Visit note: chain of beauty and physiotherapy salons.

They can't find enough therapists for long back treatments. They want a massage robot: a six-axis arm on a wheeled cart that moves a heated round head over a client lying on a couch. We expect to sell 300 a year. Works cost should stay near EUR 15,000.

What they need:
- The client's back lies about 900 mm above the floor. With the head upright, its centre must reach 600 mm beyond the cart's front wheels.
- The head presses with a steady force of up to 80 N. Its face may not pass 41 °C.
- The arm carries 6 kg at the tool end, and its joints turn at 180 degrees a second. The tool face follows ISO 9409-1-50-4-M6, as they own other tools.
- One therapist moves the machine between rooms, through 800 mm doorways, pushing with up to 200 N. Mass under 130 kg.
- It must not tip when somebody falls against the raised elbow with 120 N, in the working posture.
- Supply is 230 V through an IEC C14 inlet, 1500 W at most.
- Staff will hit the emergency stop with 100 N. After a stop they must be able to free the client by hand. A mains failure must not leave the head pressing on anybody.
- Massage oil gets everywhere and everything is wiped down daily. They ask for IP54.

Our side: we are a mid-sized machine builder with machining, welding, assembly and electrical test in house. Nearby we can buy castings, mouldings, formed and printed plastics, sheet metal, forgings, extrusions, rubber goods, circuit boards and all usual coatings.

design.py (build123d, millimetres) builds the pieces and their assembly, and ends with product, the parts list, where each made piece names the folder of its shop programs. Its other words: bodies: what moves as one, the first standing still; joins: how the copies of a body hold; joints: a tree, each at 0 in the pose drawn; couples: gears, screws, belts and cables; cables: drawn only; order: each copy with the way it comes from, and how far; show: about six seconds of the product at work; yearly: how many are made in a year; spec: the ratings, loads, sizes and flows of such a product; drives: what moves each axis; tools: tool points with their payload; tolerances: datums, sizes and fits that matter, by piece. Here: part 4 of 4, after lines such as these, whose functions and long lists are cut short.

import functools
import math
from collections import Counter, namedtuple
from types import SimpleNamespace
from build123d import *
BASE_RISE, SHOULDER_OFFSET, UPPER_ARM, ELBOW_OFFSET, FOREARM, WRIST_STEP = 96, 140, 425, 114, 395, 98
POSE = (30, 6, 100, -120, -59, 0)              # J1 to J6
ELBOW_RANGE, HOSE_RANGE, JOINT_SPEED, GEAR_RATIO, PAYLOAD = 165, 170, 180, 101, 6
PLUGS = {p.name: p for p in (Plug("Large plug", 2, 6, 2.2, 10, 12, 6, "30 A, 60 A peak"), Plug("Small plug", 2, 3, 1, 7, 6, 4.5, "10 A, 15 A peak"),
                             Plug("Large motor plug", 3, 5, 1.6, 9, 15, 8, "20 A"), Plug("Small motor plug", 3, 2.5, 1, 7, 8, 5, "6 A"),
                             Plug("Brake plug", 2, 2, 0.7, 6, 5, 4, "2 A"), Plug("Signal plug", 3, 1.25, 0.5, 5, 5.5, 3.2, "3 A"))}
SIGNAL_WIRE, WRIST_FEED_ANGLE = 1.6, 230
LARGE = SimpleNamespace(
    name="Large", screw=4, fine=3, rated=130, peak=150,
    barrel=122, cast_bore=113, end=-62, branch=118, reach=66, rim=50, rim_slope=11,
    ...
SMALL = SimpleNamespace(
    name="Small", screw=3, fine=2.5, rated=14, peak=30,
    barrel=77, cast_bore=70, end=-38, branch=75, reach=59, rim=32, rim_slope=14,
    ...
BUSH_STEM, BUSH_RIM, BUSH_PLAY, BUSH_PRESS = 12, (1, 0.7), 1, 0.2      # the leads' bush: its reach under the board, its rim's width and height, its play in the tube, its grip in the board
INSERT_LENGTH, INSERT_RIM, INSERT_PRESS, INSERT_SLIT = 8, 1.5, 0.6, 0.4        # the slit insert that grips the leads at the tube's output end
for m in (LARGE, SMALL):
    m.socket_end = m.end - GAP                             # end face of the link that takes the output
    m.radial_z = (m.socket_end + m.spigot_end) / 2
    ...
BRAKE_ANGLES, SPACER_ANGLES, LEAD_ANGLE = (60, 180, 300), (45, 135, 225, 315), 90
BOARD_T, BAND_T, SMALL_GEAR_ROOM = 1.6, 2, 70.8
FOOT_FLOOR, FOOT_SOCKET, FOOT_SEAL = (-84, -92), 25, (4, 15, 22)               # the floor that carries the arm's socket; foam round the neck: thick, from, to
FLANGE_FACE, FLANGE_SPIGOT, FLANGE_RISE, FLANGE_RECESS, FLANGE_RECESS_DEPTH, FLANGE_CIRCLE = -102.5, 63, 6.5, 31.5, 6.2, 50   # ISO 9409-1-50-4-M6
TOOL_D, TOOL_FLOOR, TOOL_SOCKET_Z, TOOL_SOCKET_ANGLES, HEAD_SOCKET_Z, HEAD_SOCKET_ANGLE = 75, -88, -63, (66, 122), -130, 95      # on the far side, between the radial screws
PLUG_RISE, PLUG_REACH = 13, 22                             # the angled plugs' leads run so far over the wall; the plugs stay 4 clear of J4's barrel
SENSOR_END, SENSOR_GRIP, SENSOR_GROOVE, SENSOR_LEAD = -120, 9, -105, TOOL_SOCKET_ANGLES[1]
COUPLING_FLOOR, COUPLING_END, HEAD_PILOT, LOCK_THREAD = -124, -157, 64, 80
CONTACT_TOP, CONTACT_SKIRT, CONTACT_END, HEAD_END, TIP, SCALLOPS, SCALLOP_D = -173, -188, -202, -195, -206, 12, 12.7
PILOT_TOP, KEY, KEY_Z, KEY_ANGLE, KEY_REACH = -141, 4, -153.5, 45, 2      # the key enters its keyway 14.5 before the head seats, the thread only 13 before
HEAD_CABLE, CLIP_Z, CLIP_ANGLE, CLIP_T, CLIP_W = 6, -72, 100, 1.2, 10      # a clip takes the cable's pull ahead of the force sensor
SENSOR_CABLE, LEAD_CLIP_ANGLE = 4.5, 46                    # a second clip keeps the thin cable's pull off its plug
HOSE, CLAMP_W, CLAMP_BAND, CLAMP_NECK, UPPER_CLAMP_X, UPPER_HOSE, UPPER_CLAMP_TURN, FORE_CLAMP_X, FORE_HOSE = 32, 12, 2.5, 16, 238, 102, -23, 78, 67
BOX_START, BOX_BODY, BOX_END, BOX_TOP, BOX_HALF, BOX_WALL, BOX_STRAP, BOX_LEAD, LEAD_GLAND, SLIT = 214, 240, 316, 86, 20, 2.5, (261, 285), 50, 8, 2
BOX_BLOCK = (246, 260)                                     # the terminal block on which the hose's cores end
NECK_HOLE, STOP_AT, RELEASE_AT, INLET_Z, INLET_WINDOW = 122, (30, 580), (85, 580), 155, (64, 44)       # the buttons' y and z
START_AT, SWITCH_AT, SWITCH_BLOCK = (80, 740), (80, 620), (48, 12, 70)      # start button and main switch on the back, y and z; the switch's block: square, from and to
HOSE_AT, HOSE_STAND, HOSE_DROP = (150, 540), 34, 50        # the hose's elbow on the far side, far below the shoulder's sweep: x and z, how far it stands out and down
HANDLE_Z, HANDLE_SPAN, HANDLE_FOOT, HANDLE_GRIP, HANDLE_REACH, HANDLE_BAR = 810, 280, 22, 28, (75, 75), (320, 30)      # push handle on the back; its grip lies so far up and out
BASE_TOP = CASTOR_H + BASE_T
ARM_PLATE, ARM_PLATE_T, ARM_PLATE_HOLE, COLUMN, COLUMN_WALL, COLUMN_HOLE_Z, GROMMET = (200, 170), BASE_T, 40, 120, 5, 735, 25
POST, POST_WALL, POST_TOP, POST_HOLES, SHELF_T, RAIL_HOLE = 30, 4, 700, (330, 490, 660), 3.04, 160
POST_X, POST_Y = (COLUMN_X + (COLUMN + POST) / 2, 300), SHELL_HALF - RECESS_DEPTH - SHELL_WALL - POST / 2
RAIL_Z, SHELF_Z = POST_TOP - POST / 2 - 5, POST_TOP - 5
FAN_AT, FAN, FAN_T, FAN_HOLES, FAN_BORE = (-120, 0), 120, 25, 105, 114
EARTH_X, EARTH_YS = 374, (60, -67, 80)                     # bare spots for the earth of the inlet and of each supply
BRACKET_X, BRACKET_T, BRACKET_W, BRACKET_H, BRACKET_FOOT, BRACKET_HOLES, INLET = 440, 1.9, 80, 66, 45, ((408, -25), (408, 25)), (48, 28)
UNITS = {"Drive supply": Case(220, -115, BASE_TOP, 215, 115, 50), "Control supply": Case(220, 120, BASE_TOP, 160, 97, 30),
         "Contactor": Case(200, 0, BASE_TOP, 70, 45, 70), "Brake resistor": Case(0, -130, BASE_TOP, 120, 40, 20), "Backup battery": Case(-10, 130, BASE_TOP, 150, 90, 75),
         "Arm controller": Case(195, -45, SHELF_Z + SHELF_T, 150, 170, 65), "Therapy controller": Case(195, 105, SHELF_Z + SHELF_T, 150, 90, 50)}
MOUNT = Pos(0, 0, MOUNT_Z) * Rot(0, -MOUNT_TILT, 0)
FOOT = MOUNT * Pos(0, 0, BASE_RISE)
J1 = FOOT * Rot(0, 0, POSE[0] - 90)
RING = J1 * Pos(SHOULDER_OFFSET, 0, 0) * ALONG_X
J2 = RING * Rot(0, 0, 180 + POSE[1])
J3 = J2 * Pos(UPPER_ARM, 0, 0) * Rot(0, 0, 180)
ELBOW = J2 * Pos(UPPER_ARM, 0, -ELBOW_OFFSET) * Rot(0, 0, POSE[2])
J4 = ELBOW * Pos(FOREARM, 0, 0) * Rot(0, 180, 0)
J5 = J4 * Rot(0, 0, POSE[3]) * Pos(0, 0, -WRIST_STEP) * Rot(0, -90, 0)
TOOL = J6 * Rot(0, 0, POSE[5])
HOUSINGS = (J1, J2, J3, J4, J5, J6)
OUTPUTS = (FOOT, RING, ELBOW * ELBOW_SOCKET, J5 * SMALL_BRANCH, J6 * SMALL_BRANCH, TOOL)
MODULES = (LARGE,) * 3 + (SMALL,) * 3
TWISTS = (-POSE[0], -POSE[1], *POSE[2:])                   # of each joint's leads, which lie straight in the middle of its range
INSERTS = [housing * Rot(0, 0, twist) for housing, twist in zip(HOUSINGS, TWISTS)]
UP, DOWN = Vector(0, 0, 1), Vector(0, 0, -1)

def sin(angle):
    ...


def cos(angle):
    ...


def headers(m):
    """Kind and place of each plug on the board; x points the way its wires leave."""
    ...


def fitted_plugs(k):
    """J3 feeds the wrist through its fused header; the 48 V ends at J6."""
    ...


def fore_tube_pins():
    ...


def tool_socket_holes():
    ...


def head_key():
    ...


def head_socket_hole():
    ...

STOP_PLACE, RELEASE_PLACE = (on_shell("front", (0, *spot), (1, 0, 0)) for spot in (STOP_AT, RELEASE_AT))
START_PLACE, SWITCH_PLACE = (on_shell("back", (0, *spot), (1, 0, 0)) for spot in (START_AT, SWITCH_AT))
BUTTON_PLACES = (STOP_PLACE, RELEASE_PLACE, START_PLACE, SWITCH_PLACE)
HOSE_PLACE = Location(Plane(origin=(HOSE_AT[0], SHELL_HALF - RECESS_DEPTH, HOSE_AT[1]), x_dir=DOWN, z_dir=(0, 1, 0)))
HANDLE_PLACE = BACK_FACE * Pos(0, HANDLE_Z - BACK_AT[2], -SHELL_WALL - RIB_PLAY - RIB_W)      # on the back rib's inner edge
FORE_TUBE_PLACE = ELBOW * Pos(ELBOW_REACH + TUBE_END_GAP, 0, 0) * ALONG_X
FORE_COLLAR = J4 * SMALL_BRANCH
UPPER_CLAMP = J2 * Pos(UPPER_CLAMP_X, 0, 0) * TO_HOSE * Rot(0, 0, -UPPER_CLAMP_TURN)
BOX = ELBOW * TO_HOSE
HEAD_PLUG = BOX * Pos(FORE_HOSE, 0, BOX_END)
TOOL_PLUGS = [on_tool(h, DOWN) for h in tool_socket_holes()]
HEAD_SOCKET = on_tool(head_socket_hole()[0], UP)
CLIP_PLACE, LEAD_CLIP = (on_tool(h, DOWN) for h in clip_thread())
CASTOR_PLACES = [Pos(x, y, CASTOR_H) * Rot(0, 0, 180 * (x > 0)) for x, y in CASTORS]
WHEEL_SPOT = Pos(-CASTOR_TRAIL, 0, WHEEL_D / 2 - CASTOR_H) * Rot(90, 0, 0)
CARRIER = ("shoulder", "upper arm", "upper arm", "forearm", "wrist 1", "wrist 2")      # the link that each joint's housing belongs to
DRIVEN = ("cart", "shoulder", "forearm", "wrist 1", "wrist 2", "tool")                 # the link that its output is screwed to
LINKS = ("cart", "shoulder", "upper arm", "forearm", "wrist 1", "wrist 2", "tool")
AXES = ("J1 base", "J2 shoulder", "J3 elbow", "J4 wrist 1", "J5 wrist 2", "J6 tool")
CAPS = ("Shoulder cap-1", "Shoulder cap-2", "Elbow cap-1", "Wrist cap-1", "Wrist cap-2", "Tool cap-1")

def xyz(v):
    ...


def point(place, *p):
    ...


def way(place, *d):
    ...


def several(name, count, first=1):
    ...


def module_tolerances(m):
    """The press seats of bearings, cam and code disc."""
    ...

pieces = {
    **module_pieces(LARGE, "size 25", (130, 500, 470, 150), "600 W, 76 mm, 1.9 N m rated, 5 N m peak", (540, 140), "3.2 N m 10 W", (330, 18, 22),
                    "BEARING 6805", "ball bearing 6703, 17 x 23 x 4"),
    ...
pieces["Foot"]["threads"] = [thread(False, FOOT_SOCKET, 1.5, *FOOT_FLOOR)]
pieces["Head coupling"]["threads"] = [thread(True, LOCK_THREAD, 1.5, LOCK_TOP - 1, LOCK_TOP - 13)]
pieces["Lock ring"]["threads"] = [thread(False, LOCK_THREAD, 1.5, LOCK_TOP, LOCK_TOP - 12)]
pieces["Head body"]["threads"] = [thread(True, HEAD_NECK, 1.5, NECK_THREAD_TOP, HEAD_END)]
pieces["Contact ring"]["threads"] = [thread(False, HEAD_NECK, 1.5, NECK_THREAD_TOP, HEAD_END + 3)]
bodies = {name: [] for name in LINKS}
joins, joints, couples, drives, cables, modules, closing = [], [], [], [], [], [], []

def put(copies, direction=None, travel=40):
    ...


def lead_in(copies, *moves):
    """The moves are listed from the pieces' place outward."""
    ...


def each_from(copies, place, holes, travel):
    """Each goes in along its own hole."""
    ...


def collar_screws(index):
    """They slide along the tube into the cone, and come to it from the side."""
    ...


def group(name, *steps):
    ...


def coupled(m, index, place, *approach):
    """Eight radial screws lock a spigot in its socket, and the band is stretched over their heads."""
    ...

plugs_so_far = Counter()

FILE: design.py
for k, (m, housing, axis) in enumerate(zip(MODULES, HOUSINGS, AXES)):
    n, rotor, back = k % 3, f"{axis} rotor", way(housing, 0, 0, 1)

    def one(name):
        return f"{m.name} {name}-{n + 1}"

    def many(name, count):
        return several(f"{m.name} {name}", count, n * count + 1)

    outer, inner, plugs = many("bearing outer ring", 2), many("bearing inner ring", 2), []
    for plug, _ in fitted_plugs(k).values():
        plugs_so_far[plug.name] += 1
        plugs.append(f"{plug.name}-{plugs_so_far[plug.name]}")
    gear = [one(x) for x in ("flexspline", "crossed roller bearing", "circular spline", "wave generator")]
    gear_screws, cap_screws = many("gear screw", len(m.gear_angles)), many("cap screw", len(m.lug_angles))
    cap_spacers = many("cap spacer", 4) if m is LARGE else several("Wrist cap spacer", 3, 3 * n + 1) if n < 2 else several("Tool cap spacer", 3)
    bodies[CARRIER[k]] += [*map(one, ("housing", "motor case", "stator", "adapter plate", "shaft seal", "O-ring", "wave washer", "bore ring", "bearing shim", "brake body", "drive board", "lead bush", "cap gasket")),
                           *gear[:2], *outer, *gear_screws, *many("brake screw", 3), *many("board spacer", 4), *many("board screw", 4), *plugs, *cap_spacers, CAPS[k], *cap_screws]
    bodies[rotor] = [*map(one, ("motor shaft", "rotor", "wave generator", "shaft ring", "brake disc", "brake hub", "encoder hub", "hub screw", "motor encoder ring", "tail outer ring")), *inner]
    bodies[DRIVEN[k]] += [*map(one, ("circular spline", "output flange", "output dowel", "cable tube", "lead insert", "tail inner ring", "output encoder ring", "flange seal", "flange O-ring", "band")),
                          *many("output screw", m.out_count), *many("radial screw", 8)]
    joins += [[one(a), one(b), how] for a, b, how in (
        ("stator", "motor case", "glue"), ("rotor", "motor shaft", "glue"), ("motor encoder ring", "encoder hub", "glue"), ("tail outer ring", "encoder hub", "glue"),
        ("cable tube", "output flange", "glue"), ("cap gasket", "housing", "glue"), ("wave generator", "motor shaft", "press"), ("output encoder ring", "cable tube", "press"),
        ("shaft seal", "adapter plate", "press"), ("flange seal", "output flange", "press"),            # sold 0.2 over their bores, drawn at their nominal size
        ("output dowel", "output flange", "press"), ("lead bush", "drive board", "press"), ("lead insert", "cable tube", "press"))]
    joins += [[name, one("motor shaft"), "press"] for name in inner] + [[name, one("drive board"), "solder"] for name in plugs]
    span = [side * (ELBOW_RANGE if k == 2 else HOSE_RANGE) - POSE[k] for side in (-1, 1)]             # within these the controller also keeps the arm off the cart, and the tool with its plugs off the forearm
    line = {"type": "hinge", "at": xyz(point(housing, 0, 0, sum(m.race) / 2)), "axis": [round(c, 7) for c in back]}
    joints += [{"name": axis, "on": LINKS[k], "moves": LINKS[k + 1], "range": span, **line}, {"name": rotor, "on": CARRIER[k], "moves": rotor, **line}]
    couples.append({"follows": rotor, "drive": axis, "ratio": -GEAR_RATIO if k < 2 else GEAR_RATIO, "between": [gear[3], gear[0 if k < 2 else 2]], "unit": True})
    # Rated: the lower of the motor's torque through the gear at 70 % (134 and 19 N m) and the gear's limit of mean torque (140 and 14 N m).
    drives.append({"joint": axis, "by": [one("stator"), one("rotor")], "rated": m.rated, "peak": m.peak, "speed": JOINT_SPEED, "brake": True})
    lead_grips = [put(one("lead bush"), back, 20), put(one("lead insert"), -back, 12)] if k else []       # J1 gets its leads from the foot
    modules.append([
        group(f"{axis} shaft", put(one("motor shaft")), put(one("rotor"), back, 70), put([outer[0], inner[0]], -back, 50)),
        group(f"{axis} adapter", put(one("adapter plate")), put(one("shaft seal"), back, 20), put(one("wave washer"), back, 15), put(one("O-ring"), -back, 15)),
        group(f"{axis} hub", put(one("encoder hub")), put(one("motor encoder ring"), back, 15), put([one("tail outer ring"), one("tail inner ring")], back, 15)),
        group(f"{axis} motor", put(one("motor case")), {"put": [one("bore ring")], "in_place": "opened"}, put(one("stator"), -back, 50), put(f"@{axis} shaft", -back, 90),
              put(f"@{axis} adapter", -back, 50), put([outer[1], inner[1]], back), {"put": [one("shaft ring")], "in_place": "opened"}, put(one("bearing shim"), back),
              put([one("brake body"), one("brake disc"), one("brake hub")], back), put(many("brake screw", 3), back),
              put(gear, -back, 45),                             # the cam is pressed on with the shaft's bare rear end on the anvil, so the force passes no bearing
              put(f"@{axis} hub", back, 15), put(one("hub screw"), way(housing, 1, 0, 0), 8), put(many("board spacer", 4), back)),
        group(f"{axis} flange", put(one("output flange")), put([one("flange seal"), one("flange O-ring")], back, 10), put(one("cable tube"), back, 15),
              put(one("output dowel"), -back, 10)),
        group(f"{axis} board", put(one("drive board")), put(plugs, back, 10)),
        group(axis, put(one("housing")), put(f"@{axis} motor", -back, 130), put(gear_screws, -back, 60), put(f"@{axis} flange", -back, 140),
              put(many("output screw", m.out_count), -back, 20), put(one("output encoder ring"), back, 10), put(f"@{axis} board", back, 15),
              put(many("board screw", 4), back, 10), *lead_grips, put(cap_spacers, back), put(one("cap gasket"), back, 65))])
    closing += [put(CAPS[k], back, 65), put(cap_screws, back, 10)]

bodies["shoulder"] += ["Coupling ring-1", *several("Ring screw", 8), "Branch dowel-1"]
bodies["upper arm"] += [*several("Upper collar", 2), *several("Upper collar screw", 24), *several("Branch dowel", 2, 2), "Upper arm tube-1", *several("Upper arm pin", 2),
                        "Upper hose clamp-1", "Clamp screw-1"]
bodies["forearm"] += ["Elbow-1", "Forearm tube-1", *several("Forearm pin", 2), "Forearm collar-1", "Small output dowel-4", *several("Small radial screw", 8, 25), "Small band-4",
                      "Fore hose clamp-1", "Clamp screw-2", *several("Box screw", 3), "Junction box front-1", "Junction box back-1", "Head plug-1", "Plug boot-1", "Lead gland-1", "Terminal block-1"]
bodies["tool"] += [*(f"{name}-1" for name in ("Tool flange", "Tool dowel", "Force sensor", "Head coupling", "Head key", "Head socket", "Spring contacts", "Lock ring", "Head body",
                                              "Contact pads", "Contact plate", "Head O-ring", "Heater", "Friction O-ring", "Contact ring", "Cable clip", "Lead clip")),
                   *several("Clip screw", 2), *several("Tool socket", 2), *several("Sensor bolt", 4), *several("Coupling screw", 4)]
for k, place in enumerate(CASTOR_PLACES, 1):                 # a pedal's brake holds each wheel; the forks swivel too
    bodies[f"wheel {k}"] = [f"Castor wheel-{k}"]
    joints.append({"name": f"wheel {k}", "type": "hinge", "on": "cart", "moves": f"wheel {k}", "at": xyz((place * WHEEL_SPOT).position), "axis": [0, 1, 0],
                   "holds_by": [f"Castor fork-{k}", f"Castor wheel-{k}"]})

joins += [[a, b, "weld"] for a, b in (                      # MIG fillet welds
    ("Front rib-1", "Base plate-1"), ("Front rib-1", "Arm plate-1"), ("Back rib-1", "Arm plate-1"), ("Back rib-1", "Cross rail-2"), ("Handle bar-1", "Back rib-1"),
    ("Column-1", "Base plate-1"), ("Arm plate-1", "Column-1"), ("Cross rail-1", "Column-1"), *((post, "Base plate-1") for post in several("Post", 4)),
    *((f"Cross rail-{a}", f"Post-{b}") for a, b in ((1, 1), (1, 3), (2, 2), (2, 4))), *((f"Side rail-{a}", f"Post-{b}") for a, b in ((1, 1), (1, 2), (2, 3), (2, 4))))]
joins += [[a, b, "glue"] for a, b in (
    ("Upper arm tube-1", "Upper collar-1"), ("Upper arm tube-1", "Upper collar-2"), ("Forearm tube-1", "Elbow-1"), ("Forearm tube-1", "Forearm collar-1"),
    ("Spring contacts-1", "Head coupling-1"), ("Contact pads-1", "Head body-1"), ("Heater-1", "Contact plate-1"), ("Terminal block-1", "Junction box back-1"),
    ("Front seam tape-1", "Front rib-1"), ("Back seam tape-1", "Back rib-1"), ("Foot seal-1", "Foot-1"))]
joins += [[a, b, "press"] for a, b in (                     # every pin is an m6 pin in an H7 hole, set with retaining compound
    *zip(several("Upper arm pin", 2), several("Upper collar", 2)),
    *((pin, "Arm plate-1") for pin in several("Foot dowel", 2)), *zip(several("Branch dowel", 3), several("Large housing", 3)), ("Small output dowel-4", "Forearm collar-1"),
    ("Forearm pin-1", "Elbow-1"), ("Forearm pin-2", "Forearm collar-1"), ("Tool dowel-1", "Tool flange-1"), ("Head key-1", "Head coupling-1"),
    *zip(several("Post plug", 4), several("Post", 4)))]
joins += [[a, b, "clamp"] for a, b in (("Upper hose clamp-1", "Upper arm tube-1"), ("Fore hose clamp-1", "Forearm tube-1"),
                                       ("Junction box front-1", "Forearm tube-1"), ("Junction box back-1", "Forearm tube-1"))]
joins += [["Mains inlet-1", "Inlet bracket-1", "snap"], ["Grommet-1", "Column-1", "snap"], ["Inlet boot-1", "Mains inlet-1", "press"], ["Boot tie-1", "Inlet boot-1", "clamp"],
          ["Main switch-1", "Switch handle-1", "clamp"]]

X, Y, Z = Vector(1, 0, 0), Vector(0, 1, 0), UP
slope, across, along_upper, along_fore, tool_down = way(MOUNT, 0, 0, 1), way(J1, 1, 0, 0), way(J2, 1, 0, 0), way(ELBOW, 1, 0, 0), way(TOOL, 0, 0, -1)
order = [
    put("Base plate-1"), put("Column-1", Z), put("Arm plate-1", slope), put(several("Post", 4), Z), put(several("Cross rail", 2), Z, 60), put(several("Side rail", 2), Z, 60),
    put("Front rib-1", -X, 100), put("Back rib-1", Z, 700), lead_in(["Handle bar-1"], X * -5, Y * 350), *(put([f"Castor fork-{k}", f"Castor wheel-{k}"], -Z) for k in range(1, 5)),
    lead_in(["Fan-1"], Z * 10, Y * 350), lead_in(several("Fan screw", 4), Z * 40, X * -200),
    lead_in(["Drive supply-1", "Control supply-1", "Contactor-1", "Brake resistor-1", "Backup battery-1"], Z * 100, X * 600), lead_in(several("Unit screw", 10), Z * 100, X * 600),
    *(put(several(f"Earth {name}", 3), Z, 800) for name in ("lug", "washer", "screw")),
    put("Inlet bracket-1", X, 80), put(several("Bracket screw", 2), Z, 800), put("Mains inlet-1", X, 45), put("Inlet boot-1", -X, 45), {"put": ["Boot tie-1"], "in_place": "tied"},
    put(several("Post plug", 4), Z, 15), put("Grommet-1", X, 10), lead_in(["Shelf-1"], Z * 15, Y * -450), put(several("Shelf screw", 4), Z, 12),
    lead_in(["Arm controller-1"], Z * 15, Y * -350), lead_in(["Therapy controller-1"], Z * 15, Y * 250), put(several("Unit screw", 4, 11), Z, 12),
    put("Front seam tape-1", Z - X, 20), put("Back seam tape-1", Z + X, 20), put(several("Foot dowel", 2), slope, 12),
    group("foot", put("Foot-1"), put("Base socket-1", -slope, 15), put("Foot seal-1", slope, 30)), put("@foot", slope, 70), put(several("Foot bolt", 4), slope, 30),
    *(step for module in modules for step in module[:-1]), modules[0][-1], modules[1][-1], group(AXES[2], *modules[2][-1]["steps"], put("Branch dowel-3", -along_upper, 10)),
    *(module[-1] for module in modules[3:]),
    group("upper arm tube", put("Upper arm tube-1"), put("Upper hose clamp-1", along_upper, 150), put("Upper collar-1", -along_upper), put("Upper collar-2", along_upper),
          put(several("Upper arm pin", 2), way(J2, 0, 0, -1), 18)),
    group("forearm tube", put("Elbow-1"), put("Forearm tube-1", along_fore), put("Fore hose clamp-1", along_fore, 270), put("Forearm collar-1", along_fore),
          *each_from(several("Forearm pin", 2), FORE_TUBE_PLACE, fore_tube_pins(), 10), put("Small output dowel-4", along_fore, 10)),
    group("tool flange", put("Tool flange-1"), *each_from(several("Tool socket", 2), TOOL, tool_socket_holes(), 16)),       # wired while the cup is open
    group("arm", put(f"@{AXES[0]}"), put("Branch dowel-1", across, 10), put("Coupling ring-1", across, 15), put(several("Ring screw", 8), across, 20),       # built and run on the bench
          put(f"@{AXES[1]}", across), *coupled(LARGE, 1, RING),
          put("Branch dowel-2", along_upper, 10), put("@upper arm tube", along_upper, 15), *collar_screws(0), put(f"@{AXES[2]}", along_upper, 15), *collar_screws(1),
          put("@forearm tube", way(J3, 0, 0, -1), 20), *coupled(LARGE, 2, OUTPUTS[2]), put(f"@{AXES[3]}", along_fore, 20), *coupled(SMALL, 3, FORE_COLLAR),
          put(f"@{AXES[4]}", way(J4, 0, 0, -1), 20), *coupled(SMALL, 0, OUTPUTS[3]), put(f"@{AXES[5]}", way(J5, 0, 0, -1), 20), *coupled(SMALL, 1, OUTPUTS[4]),
          put("@tool flange", tool_down, 20), *coupled(SMALL, 2, TOOL, tool_down * 250), *closing[2:],
          put("Large lead insert-1", -slope, 12)),          # with the arm slung over the foot, and the base socket's leads drawn up through J1
    put("@arm", slope), *coupled(LARGE, 0, FOOT), put("Large lead bush-1", slope, 20), *closing[:2],
    put("Cable clip-1", way(CLIP_PLACE, 0, 0, 1), 10), put("Clip screw-1", way(CLIP_PLACE, 0, 0, 1), 10),
    put("Lead clip-1", way(LEAD_CLIP, 0, 0, 1), 10), put("Clip screw-2", way(LEAD_CLIP, 0, 0, 1), 10),
    put("Tool dowel-1", tool_down, 10), put("Force sensor-1", tool_down, 15),
    put(several("Sensor bolt", 4), tool_down, 30), put("Head coupling-1", tool_down, 10), put(several("Coupling screw", 4), tool_down, 50),
    put("Spring contacts-1", tool_down), *each_from(["Head key-1", "Head socket-1"], TOOL, head_key() + head_socket_hole(), 12),
    group("contact plate", put("Contact plate-1"), put("Heater-1", -tool_down, 15), {"put": ["Head O-ring-1"], "in_place": "opened"}),
    group("head", put("Head body-1"), put("Contact pads-1", -tool_down, 10), put("Lock ring-1", tool_down, 60), {"put": ["Friction O-ring-1"], "in_place": "opened"},
          put("@contact plate", tool_down, 10), put("Contact ring-1", tool_down)),
    put("@head", tool_down),
    put("Clamp screw-1", way(UPPER_CLAMP, 0, -1, 0), 16),
    put("Clamp screw-2", way(BOX, 0, -1, 0), 16),
    put("Junction box back-1", way(BOX, 0, 1, 0), 45), put(["Head plug-1", "Plug boot-1", "Lead gland-1", "Terminal block-1"], way(BOX, 0, -1, 0), 20), put("Junction box front-1", way(BOX, 0, -1, 0), 45),
    put(several("Box screw", 3), way(BOX, 0, -1, 0), 30),
    group("far shell", put("Far shell-1"),
          *(step for k, (name, place) in enumerate(zip(("Stop button", "Release button", "Start button", "Switch handle"), BUTTON_PLACES), 1)
            for step in (put(f"{name}-1", way(place, 0, 0, 1), 45), put(f"Button nut-{k}", way(place, 0, 0, -1), 40))),
          put("Main switch-1", way(SWITCH_PLACE, 0, 0, -1), 15),
          put("Hose gland-1", way(HOSE_PLACE, 0, 0, 1), 20), put("Hose gland nut-1", way(HOSE_PLACE, 0, 0, -1), 15)),
    put("@far shell", Y, 250), put("Near shell-1", -Y, 250),
    *(put(several(f"Shell {name}", 5, first), side, 12) for first, side in ((1, -Y), (6, Y)) for name in ("washer", "screw")),
    put("Push handle-1", way(HANDLE_PLACE, 0, 0, 1)), put(several("Handle screw", 2), way(HANDLE_PLACE, 0, 0, 1), 80)]


def bends(d, finish, *stops):
    """A cable through (link, frame, point, heading)."""
    cables.append({"d": d, "finish": finish, "through": [[link, xyz(point(place, *p)), xyz(way(place, *heading).normalized())] for link, place, p, heading in stops]})


def rounded(d, *stops):
    """Straight runs between (link, point), each corner bent to a little over three diameters."""
    for k, (link, p) in enumerate(stops):
        before, after = ((stops[b][1] - stops[a][1]).normalized() for a, b in ((max(k - 1, 0), max(k, 1)), (min(k, len(stops) - 2), min(k + 1, len(stops) - 1))))
        cut = 3.1 * d * math.tan(math.radians(before.get_angle(after)) / 2)
        for q, heading in ((p - before * cut, before), (p + after * cut, after)) if cut > 0.7 else ((p, before + after),):
            yield link, Location(), q, heading


def coil(d, link, place, turns):
    """Turns of a coiled cable, a quarter at a time: it enters along z, curls toward x and climbs along y."""
    r, pitch = 3.2 * d, 1.15 * d
    for k in range(round(4 * turns) + 1):
        yield link, place, (r * (1 - cos(90 * k)), pitch * k / 4, r * sin(90 * k)), (sin(90 * k), pitch / (2 * math.pi * r), cos(90 * k))


def cable(d, finish, *stops):
    bends(d, finish, *rounded(d, *stops))


def on(link, place, *points):
    return [(link, point(place, *p)) for p in points]


def drop_radius(m):
    """Where wires pass between the board's rim and the housing."""
    return (m.board + m.cast_bore) / 4


def from_plug(k, use, y):
    """The frame of a plug on joint k's board, with x = 0 at its mouth and z = 0 at its wires; and that mouth."""
    plug, place = headers(MODULES[k])[use]
    frame = HOUSINGS[k] * place * Pos(plug.length / 2, 0, plug.height / 2)
    return frame, on(CARRIER[k], frame, (0, y, 0))


def through_tube(k, use, y, hole):
    """From a plug of joint k through the bush, down the cable tube and out through the insert."""
    m, (_, mouth) = MODULES[k], from_plug(k, use, y)
    level, stem, insert = m.board_z + BOARD_T + headers(m)[use][0].height / 2, m.board_z - BUSH_STEM, m.spigot_end + INSERT_LENGTH
    return (mouth + on(CARRIER[k], HOUSINGS[k], (*hole, level), (*hole, stem - 2)) + on(CARRIER[k], HOUSINGS[k] * Rot(0, 0, TWISTS[k] / 2), (*hole, (stem + insert) / 2))
            + on(DRIVEN[k], INSERTS[k], (*hole, insert + 2), (*hole, m.spigot_end - INSERT_RIM)))


def through_branch(k, use, y, lane, inset=0):
    """From a plug of joint k down beside its motor, to where it turns into the branch on its lane (y, z)."""
    frame, mouth = from_plug(k, use, y)
    m, r = MODULES[k], drop_radius(MODULES[k]) - inset
    return mouth + on(CARRIER[k], frame, (r - m.plug_out - headers(m)[use][0].length, y, 0)) + on(CARRIER[k], HOUSINGS[k], (r, *lane))


# Supply rails
#   230 V, 6 A: inlet with fuse and filter -> two poles of the main switch -> control supply and drive supply; earth -> lug on the base plate -> both supplies' cases
#   battery, 48 V, 25 A: its cells -> third pole of the main switch -> all that the backup unit gives out. Switched off, the whole machine is dead, and the arm stays braked where it is
#   48 V, 20 A: drive supply -> backup battery -> safety contactor -> arm controller (electronic fuse 20 A, brake chopper, resistor) -> base socket
#       -> red and black wires of 2.5 mm2 and 30 A plugs -> J1 to J3 -> 8 A fuse on J3's board -> wires of 1 mm2 and 10 A plugs -> J4 to J6, where it ends.
#       The controller plans every move within 900 W; a motor's peak current flows at low speed, where its bridge draws a fraction of it from this rail
#   24 V, 8 A: control supply -> fan and heater; -> backup battery -> arm controller, therapy controller, force sensor and contactor coil, which all outlast a mains failure
#       heater, 1.7 A, fuse 2.5 A: control supply -> second pole of the contactor -> therapy controller -> hose -> terminal block -> head plug -> coiled cable -> spring contacts -> heater
#       force sensor, fuse 0.5 A: backup battery -> therapy controller -> hose -> terminal block -> thin black cable -> first tool socket -> second tool socket -> sensor
#   48 V rescue, 1 A, fuse 2 A: backup battery -> break contact of the contactor -> release button -> base socket -> third core of the yellow cable -> all six brakes; back by the black wire
#   12 V, 5 V and 3.3 V: made on each drive board, for its gate driver, encoder chips, processor and CAN
# Each drive board feeds its motor (three wires; 16 A peak large, 5 A small) and its brake (two wires, 48 V, switched, with a Zener clamp that lets it close fast),
# and reads both encoder rings with chips on its underside. Both angles are absolute, so the motors take the arm's weight before the brakes open.
# The CAN pair runs in the yellow cable from the arm controller to J6, and on to the tool socket and the force sensor; controller and sensor each end it with 120 ohm. By the thermistor the therapy controller holds the heater's disc at 38 C; the limiter in the head needs no controller.
# The stop button opens both channels of the contactor. In its 0.2 s of delay the drives only slow down; then motors and heater are dead and every brake closes.
# Only a press and release of the start button closes the contactor, at switch-on and after each stop: untwisting the stop button does not, and the arm controller can only read it.
# When the mains fails, the heater goes out and the battery carries arm and sensor while the head lifts off the client; ten minutes on, it shuts off all but the rescue line.
# With the drives off, the release button frees all six brakes for as long as it is held, without any processor. It also shorts the windings of J1 to J3,
# so these can be pushed away by hand but can't fall: J2 sinks at 5 degrees a second at most in the working pose.
# Each link's leads are made up with their plugs and bush, and drawn through the cable tube from the cap; J3's thin wires are sleeved up to the holes of its bush and insert.
# Only J1's come from below, on the base socket: their bare ends are drawn up as the arm is set down, and get their bush and then their plugs under the cap.
# The yellow cable, the hose and the cart's cables are drawn without their cores
for side, finish in ((1, "red plastic"), (-1, "black plastic")):
    big, thin, y, v = LARGE.wire, SMALL.wire, side * LARGE.power_plug.pitch / 2, side * SMALL.power_plug.pitch / 2
    cable(big, finish, *on("cart", INSERTS[0], (0, y, FOOT_FLOOR[0])), *through_tube(0, "tube power", y, (0, y))[::-1])
    cable(big, finish, *through_branch(0, "branch power", y, (-y, 0), v), *through_tube(1, "tube power", y, (0, y))[::-1])
    cable(big, finish, *through_branch(1, "branch power", y, (y, v)), *through_branch(2, "branch power", y, (y, v))[::-1])
    cable(thin, finish, *through_tube(2, "wrist power", v, (0, y)), *on("forearm", INSERTS[2], (0, y, v - ELBOW_OFFSET)), *through_branch(3, "branch power", v, (v, -v))[::-1])
    for k in (3, 4):
        cable(thin, finish, *through_tube(k, "tube power", v, (0, v)), *through_branch(k + 1, "branch power", v, (v, 0))[::-1])
in_tube = [through_tube(k, "tube signal", 0, (m.signal_lane, 0)) for k, m in enumerate(MODULES)]
in_branch = [through_branch(k, "branch signal", 0, (0, z), m.wire + 0.4) for k, (m, z) in enumerate(zip(MODULES, (LARGE.signal_lane, -5, -5, -4, -SMALL.signal_lane, -SMALL.signal_lane)))]
for stops in (on("cart", INSERTS[0], (LARGE.signal_lane, 0, FOOT_FLOOR[0])) + in_tube[0][::-1], in_branch[0] + in_tube[1][::-1], in_branch[1] + in_branch[2][::-1],
              in_tube[2] + on("forearm", INSERTS[2], (LARGE.signal_lane, 0, 4 - ELBOW_OFFSET)) + in_branch[3][::-1], in_tube[3] + in_branch[4][::-1], in_tube[4] + in_branch[5][::-1],
              in_tube[5] + on("tool", INSERTS[5], (SMALL.signal_lane, 0, TOOL_SOCKET_Z)) + on("tool", TOOL_PLUGS[1], (0, 0, -14))):
    cable(SIGNAL_WIRE, "yellow plastic", *stops)
for k, (m, housing, link) in enumerate(zip(MODULES, HOUSINGS, CARRIER)):
    r, brake_z, under_brake, brake_plug = drop_radius(m), m.case_back + m.brake[1] / 2, m.case_back - 4, PLUGS["Brake plug"]
    for lane, finish in ((-1, "red plastic"), (0, "white plastic"), (1, "blue plastic")):
        y, pin = lane * (m.motor_lead + 0.05), lane * m.motor_plug.pitch
        frame, mouth = from_plug(k, "motor", pin)
        cable(m.motor_lead, finish, *on(link, housing * Rot(0, 0, LEAD_ANGLE), (m.lead_r, y, m.stator[3]), (m.lead_r, y, under_brake), (r, y, under_brake)),
              *on(link, frame, (r - m.plug_out - m.motor_plug.length, pin, 0)), *mouth)
    for side, finish in ((-1, "red plastic"), (1, "white plastic")):
        y = side * brake_plug.pitch / 2
        frame, mouth = from_plug(k, "brake", y)
        cable(1.2, finish, *on(link, housing * Rot(0, 0, -LEAD_ANGLE), (m.brake[0] / 2, y, brake_z), (r, y, brake_z)), *on(link, frame, (r - m.plug_out - brake_plug.length, y, 0)), *mouth)

# The hose is held only at its elbow on the cart and in the junction box, and is threaded through both clamps' eyes before the box is closed. Its loop feeds J1, J2 and J3:
# folded backward, J3 draws 340 of the loop's 540 of slack through the upper eye to keep a bend of three diameters. The loop hangs down the cart's far side
bends(HOSE, "#55555a plastic",
      ("cart", HOSE_PLACE, (HOSE_DROP - 20, 0, HOSE_STAND), (1, 0, 0)), ("cart", HOSE_PLACE, (130, 0, HOSE_STAND + 4), (1, 0, 0.1)),
      ("cart", Location(), (45, 275, 305), (-1, 0.15, 0)), ("cart", Location(), (-60, 290, 410), (0, 0.05, 1)),
      ("cart", Location(), (-55, 290, 680), (0, -0.1, 1)), ("cart", Location(), (-62, 212, 900), (-0.1, -0.6, 0.8)),
      ("upper arm", J2, (88, -98, -168), (0.7, 0, 0.7)), ("upper arm", J2, (146, -98, -92), (0.65, 0, 0.75)),
      ("upper arm", UPPER_CLAMP, (UPPER_HOSE, 0, -8), (0, 0, 1)), ("upper arm", UPPER_CLAMP, (UPPER_HOSE, 0, 8), (0, 0, 1)),
      ("upper arm", J2, (388, -152, -62), (0.92, -0.3, -0.22)), ("forearm", ELBOW, (-55, -88, 4), (1, 0.05, -0.1)),
      ("forearm", ELBOW, (FORE_CLAMP_X - 8, -FORE_HOSE, 0), (1, 0, 0)), ("forearm", ELBOW, (BOX_BLOCK[0], -FORE_HOSE, 0), (1, 0, 0)))
# Both black cables are gripped at the box and at the tool flange, and coiled behind the wrist: each has over 850 between its grips, where winding round J4 to J6 takes 650
IN_CLIP, IN_LEAD_CLIP = ((-CLIP_W, d / 2 + CLIP_T) for d in (HEAD_CABLE, SENSOR_CABLE))
PLUG_END = (PLUG_REACH, 0, PLUG_RISE)
bends(SENSOR_CABLE, "black rubber",
      ("forearm", BOX, (BOX_LEAD + 6, 0, BOX_BLOCK[1]), (0, 0, 1)), ("forearm", BOX, (BOX_LEAD + 6, 0, BOX_STRAP[1]), (-0.1, 0, 1)), ("forearm", BOX, (BOX_LEAD, 0, BOX_END - 8), (0, 0, 1)),
      ("forearm", BOX, (BOX_LEAD, 0, BOX_END + 11), (0, 0, 1)), ("forearm", ELBOW, (345, -38, 28), (0, 0.7, 0.7)), ("forearm", ELBOW, (326, 3, 52), (-0.55, 0.8, 0.25)),
      ("forearm", ELBOW, (305, 53, 63), (0, 1, 0.1)), ("wrist 1", J5, (30, 5, 115), (0, -1, 0)), ("wrist 1", J5, (35, -33, 88), (0.25, -0.3, -1)),
      *coil(SENSOR_CABLE, "wrist 1", J5 * Pos(42, -35, 62) * Rot(180, 0, -90), 6), ("wrist 1", J5, (68, -44, 8), (-0.25, 0, -1)),
      *rounded(SENSOR_CABLE, *on("tool", LEAD_CLIP, (-20, -26, 15), (-20, *IN_LEAD_CLIP), (28, *IN_LEAD_CLIP)), *on("tool", TOOL_PLUGS[0], (37, 0, PLUG_RISE), PLUG_END)))
cable(5, "black rubber", *on("forearm", BOX, (FORE_HOSE - 1, 0, BOX_BLOCK[1]), (FORE_HOSE - 1, 0, BOX_END - 12)))
bends(HEAD_CABLE, "black rubber", ("forearm", HEAD_PLUG, (0, 0, 36), (0, 0, 1)), ("forearm", HEAD_PLUG, (0, 0, 68), (0, 0, 1)), *coil(HEAD_CABLE, "forearm", HEAD_PLUG * Pos(0, 0, 104), 6),
      *rounded(HEAD_CABLE, *on("forearm", HEAD_PLUG, (19.5, 43, 123.5), (48, 45, 123.5)), *on("tool", CLIP_PLACE, (-32, *IN_CLIP), (5, *IN_CLIP))), ("tool", HEAD_SOCKET, PLUG_END, (-1, 0, 0)))
cable(3, "black rubber", *on("tool", TOOL_PLUGS[1], PLUG_END), *on("tool", TOOL * Rot(0, 0, SENSOR_LEAD), (TOOL_D / 2 + PLUG_RISE, 0, SENSOR_END + 7), (TOOL_D / 2, 0, SENSOR_END + 7)))
cable(2, "white plastic", *(stop for k, place in enumerate(TOOL_PLUGS) for stop in on("tool", place, (2, 0, -14), (2, 0, -24))[::1 - 2 * k]))
cable(3, "white plastic", *on("tool", TOOL * Rot(0, 0, HEAD_SOCKET_ANGLE), (TOOL_D / 2 - 9, 0, HEAD_SOCKET_Z), (8, 0, HEAD_SOCKET_Z)))
for d, finish, x, spread, top in ((1.8, "red plastic", 12, 4, 9), (1.2, "white plastic", -12, 1.5, 7)):          # two wires to the heater, two to its thermistor
    for y in (-spread, spread):
        cable(d, finish, *on("tool", TOOL, (x / 3, y, PILOT_TOP - 6), (x / 3, y, COUPLING_END - 4), (x, y, TIP + 20), (x, y, TIP + top)))


def terminal(name, end, across, up):
    """A point on the front (-1) or rear (1) end of an electrical unit."""
    u = UNITS[name]
    return u.x + end * u.length / 2, u.y + across, u.z + up


def lead(d, finish, *points):
    cable(d, finish, *on("cart", Location(), *points))


def jog(d, finish, start, x, end):
    """Out of one terminal along x, across, and into the other."""
    lead(d, finish, start, (x, *start[1:]), (x, *end[1:]), end)


def from_switch(d, finish, across, side, down_to, *points):
    """Out of the main switch's upper (side 1) or lower terminal, down to a height, and on."""
    turn = point(SWITCH_PLACE, across, 10 * side, -SWITCH_BLOCK[2] - 21 - 6 * side)
    lead(d, finish, tuple(point(SWITCH_PLACE, across, 10 * side, -SWITCH_BLOCK[2])), tuple(turn), (turn.X, turn.Y, down_to), *points)


INLET_BACK, RISER, CONTACTOR_TOP = BRACKET_X - 40, POST_X[1] + 45, BASE_TOP + UNITS["Contactor"].height
for y, finish in ((-6, "brown plastic"), (6, "blue plastic")):
    from_switch(3, finish, y - 8, 1, 260, (370, y, 215), (370, y, INLET_Z), (INLET_BACK, y, INLET_Z))
    from_switch(3, finish, y - 8, -1, BASE_TOP + 22, terminal("Control supply", 1, y - 25, 22))
    jog(3, finish, terminal("Control supply", 1, y - 25, 16), 358 - y, terminal("Drive supply", 1, 30 - y, 30))
for side, x in ((1, 20), (-1, 45)):
    from_switch(4, "red plastic", 14, side, 345 + 10 * side, (x, 110, 345 + 10 * side), (x, 110, BASE_TOP + UNITS["Backup battery"].height))
lead(3, "green plastic", (INLET_BACK, 17, INLET_Z - 7), (EARTH_X, 17, INLET_Z - 7), (EARTH_X, 17, BASE_TOP + 2), (EARTH_X, EARTH_YS[0] - 14, BASE_TOP + 2))
for name, y in zip(("Drive supply", "Control supply"), EARTH_YS[1:]):
    x, _, z = terminal(name, 1, 0, 10)
    lead(3, "green plastic", (EARTH_X - 14, y, BASE_TOP + 2), (x + 24, y, BASE_TOP + 2), (x + 10, y, z), (x, y, z))
jog(4, "red plastic", terminal("Drive supply", -1, 40, 35), 85, terminal("Backup battery", 1, -30, 35))
jog(4, "black plastic", terminal("Drive supply", -1, 20, 25), 92, terminal("Backup battery", 1, -10, 25))
jog(4, "red plastic", terminal("Backup battery", 1, -30, 55), 100, terminal("Contactor", -1, -12, 55))

lead(4, "red plastic", terminal("Contactor", 1, -12, 55), (RISER - 10, -12, BASE_TOP + 55), (RISER - 10, -12, SHELF_Z + 35), terminal("Arm controller", 1, 33, 35 - SHELF_T))
jog(4, "grey plastic", terminal("Contactor", 1, 12, 55), RISER - 10, terminal("Arm controller", 1, 57, 40))
jog(4, "black plastic", terminal("Drive supply", 1, -20, 35), RISER + 10, terminal("Arm controller", 1, -50, 32))
lead(5, "grey plastic", terminal("Backup battery", 1, 40, 50), (132, 170, BASE_TOP + 50), (132, 170, 280), (RISER, 130, 280), (RISER, 130, SHELF_Z + SHELF_T + 25), terminal("Therapy controller", 1, 25, 25))
jog(4, "grey plastic", terminal("Contactor", 1, 0, 35), RISER - 24, terminal("Therapy controller", 1, -10, 25))
lead(4, "grey plastic", terminal("Control supply", -1, 30, 20), terminal("Backup battery", 1, 20, 20))
lead(5, "grey plastic", terminal("Backup battery", 1, 30, 65), (120, 160, BASE_TOP + 65), (120, 160, 300), (RISER, 30, 300), (RISER, 30, SHELF_Z + 55), terminal("Arm controller", 1, 75, 55 - SHELF_T))
jog(5, "blue plastic", terminal("Therapy controller", -1, -20, 30), 100, terminal("Arm controller", -1, 70, 30))
jog(4, "grey plastic", terminal("Control supply", -1, -35, 20), 115, terminal("Contactor", -1, 12, 20))
for up, finish in ((14, "red plastic"), (16, "black plastic")):
    lead(1.6, finish, terminal("Control supply", -1, -45, up), (FAN_AT[0], UNITS["Control supply"].y - 45, BASE_TOP + up), (FAN_AT[0], FAN / 2, BASE_TOP + up))
lead(5, "white plastic", terminal("Brake resistor", 1, 10, 12), (85, -120, BASE_TOP + 12), (85, -120, 300), (RISER, -70, 300), (RISER, -70, SHELF_Z + 35), terminal("Arm controller", 1, -25, 35 - SHELF_T))
cable(5, "yellow plastic", *on("cart", STOP_PLACE, (0, 0, -40), (0, 0, -65)), *on("cart", Location(), (-100, 85, 450), (200, 85, 300), (200, 0, 260), (200, 0, CONTACTOR_TOP)))
cable(4, "yellow plastic", *on("cart", START_PLACE, (0, 0, -40), (0, 0, -60)), *on("cart", Location(), (365, 42, 670), (365, 42, 380), (220, 0, 260), (220, 0, CONTACTOR_TOP)))
jog(4, "yellow plastic", terminal("Backup battery", 1, 0, 45), 125, terminal("Contactor", -1, 12, 42))          # 24 V for its coil, and the rescue line
cable(4, "grey plastic", *on("cart", RELEASE_PLACE, (-4, 0, -40), (-4, 0, -60)), *on("cart", Location(), (-100, 96, 440), (180, 96, 285), (180, 0, 245), (180, 0, CONTACTOR_TOP)))
cable(4, "grey plastic", *on("cart", RELEASE_PLACE, (4, 0, -40), (4, 0, -60)), *on("cart", Location(), (40, 85, COLUMN_HOLE_Z), (95, 85, COLUMN_HOLE_Z), (95, 15, COLUMN_HOLE_Z), terminal("Arm controller", -1, 60, COLUMN_HOLE_Z - SHELF_Z - SHELF_T)))
cable(8, "grey plastic", *on("cart", HOSE_PLACE, (0, 0, -14), (0, 0, -45)), *on("cart", Location(), (40, 150, 620), (40, 130, SHELF_Z + 35), terminal("Therapy controller", -1, 25, 35 - SHELF_T)))
cable(11, "black rubber", *on("cart", FOOT, (0, 0, FOOT_FLOOR[1] - 50), (0, 0, FOOT_FLOOR[1] - 66)),          # a loop in the column lets the plug be drawn up through the arm plate
      *on("cart", Location(), (44, 36, 620), (-34, 36, 620), (-34, 0, COLUMN_HOLE_Z), terminal("Arm controller", -1, 45, COLUMN_HOLE_Z - SHELF_Z - SHELF_T)))

STROKES = [                                                  # seconds, and J1 to J6
    (0.5, -6, -20, 1, -21, -14, 0), (0.9, -57, -35, 11, -26, -49, -45), (0.4, -56, -17, 15, -7, -55, -60),        # lift off, swing over, press on the lower back
    (0.6, -32, -16, 13, -2, -41, 0), (0.6, -10, -6, 4, -1, -25, 60),                                              # a twisting stroke up the spine
    (0.5, -7, -5, 24, 37, -10, 15), (0.5, -28, -14, 12, -1, -47, -40), (0.6, -15, 2, -21, -38, -24, 15),          # knead round the shoulder blade
    (0.7, -43, -6, -9, -30, -29, 60), (0.5, -21, -25, 1, -24, -24, 30), (0.6, 0, 0, 0, 0, 0, 0)]                  # down the flank, lift, and back

# The arm's screws and the castors' stems are set with threadlocker; the caps' screws have a dry locking patch, as the liquid crazes ABS, and a sealing patch under the head.
product = {
    "name": "Six-axis massage arm on a cart", "yearly": 300,
    "pieces": pieces, "bodies": bodies, "joins": joins, "joints": joints, "couples": couples, "drives": drives, "cables": cables, "order": order,
    "tolerances": module_tolerances(LARGE) | module_tolerances(SMALL),
    "tools": [{"on": "Tool flange-1", "at": xyz(point(TOOL, 0, 0, FLANGE_FACE)), "payload_kg": PAYLOAD}],
    "show": [{"move": dict(zip(AXES, angles)), "seconds": seconds} for seconds, *angles in STROKES],
    "spec": {"grams": 105000, "volts": 230, "watts": 1500, "hot": {"Heater-1": 41},
             "loads": [{"on": "Contact plate-1", "newtons": 80, "way": xyz(-tool_down), "at": xyz(point(TOOL, 0, 0, TIP))},
                       {"on": "Stop button-1", "newtons": 100, "way": xyz(way(STOP_PLACE, 0, 0, -1)), "at": xyz(point(STOP_PLACE, 0, 0, 28))},
                       {"on": "Push handle-1", "newtons": 200, "way": [-1, 0, 0], "at": xyz(point(HANDLE_PLACE, 0, *HANDLE_REACH))}],
             "mates": [["Tool flange-1", "PCD 50"]]},
}
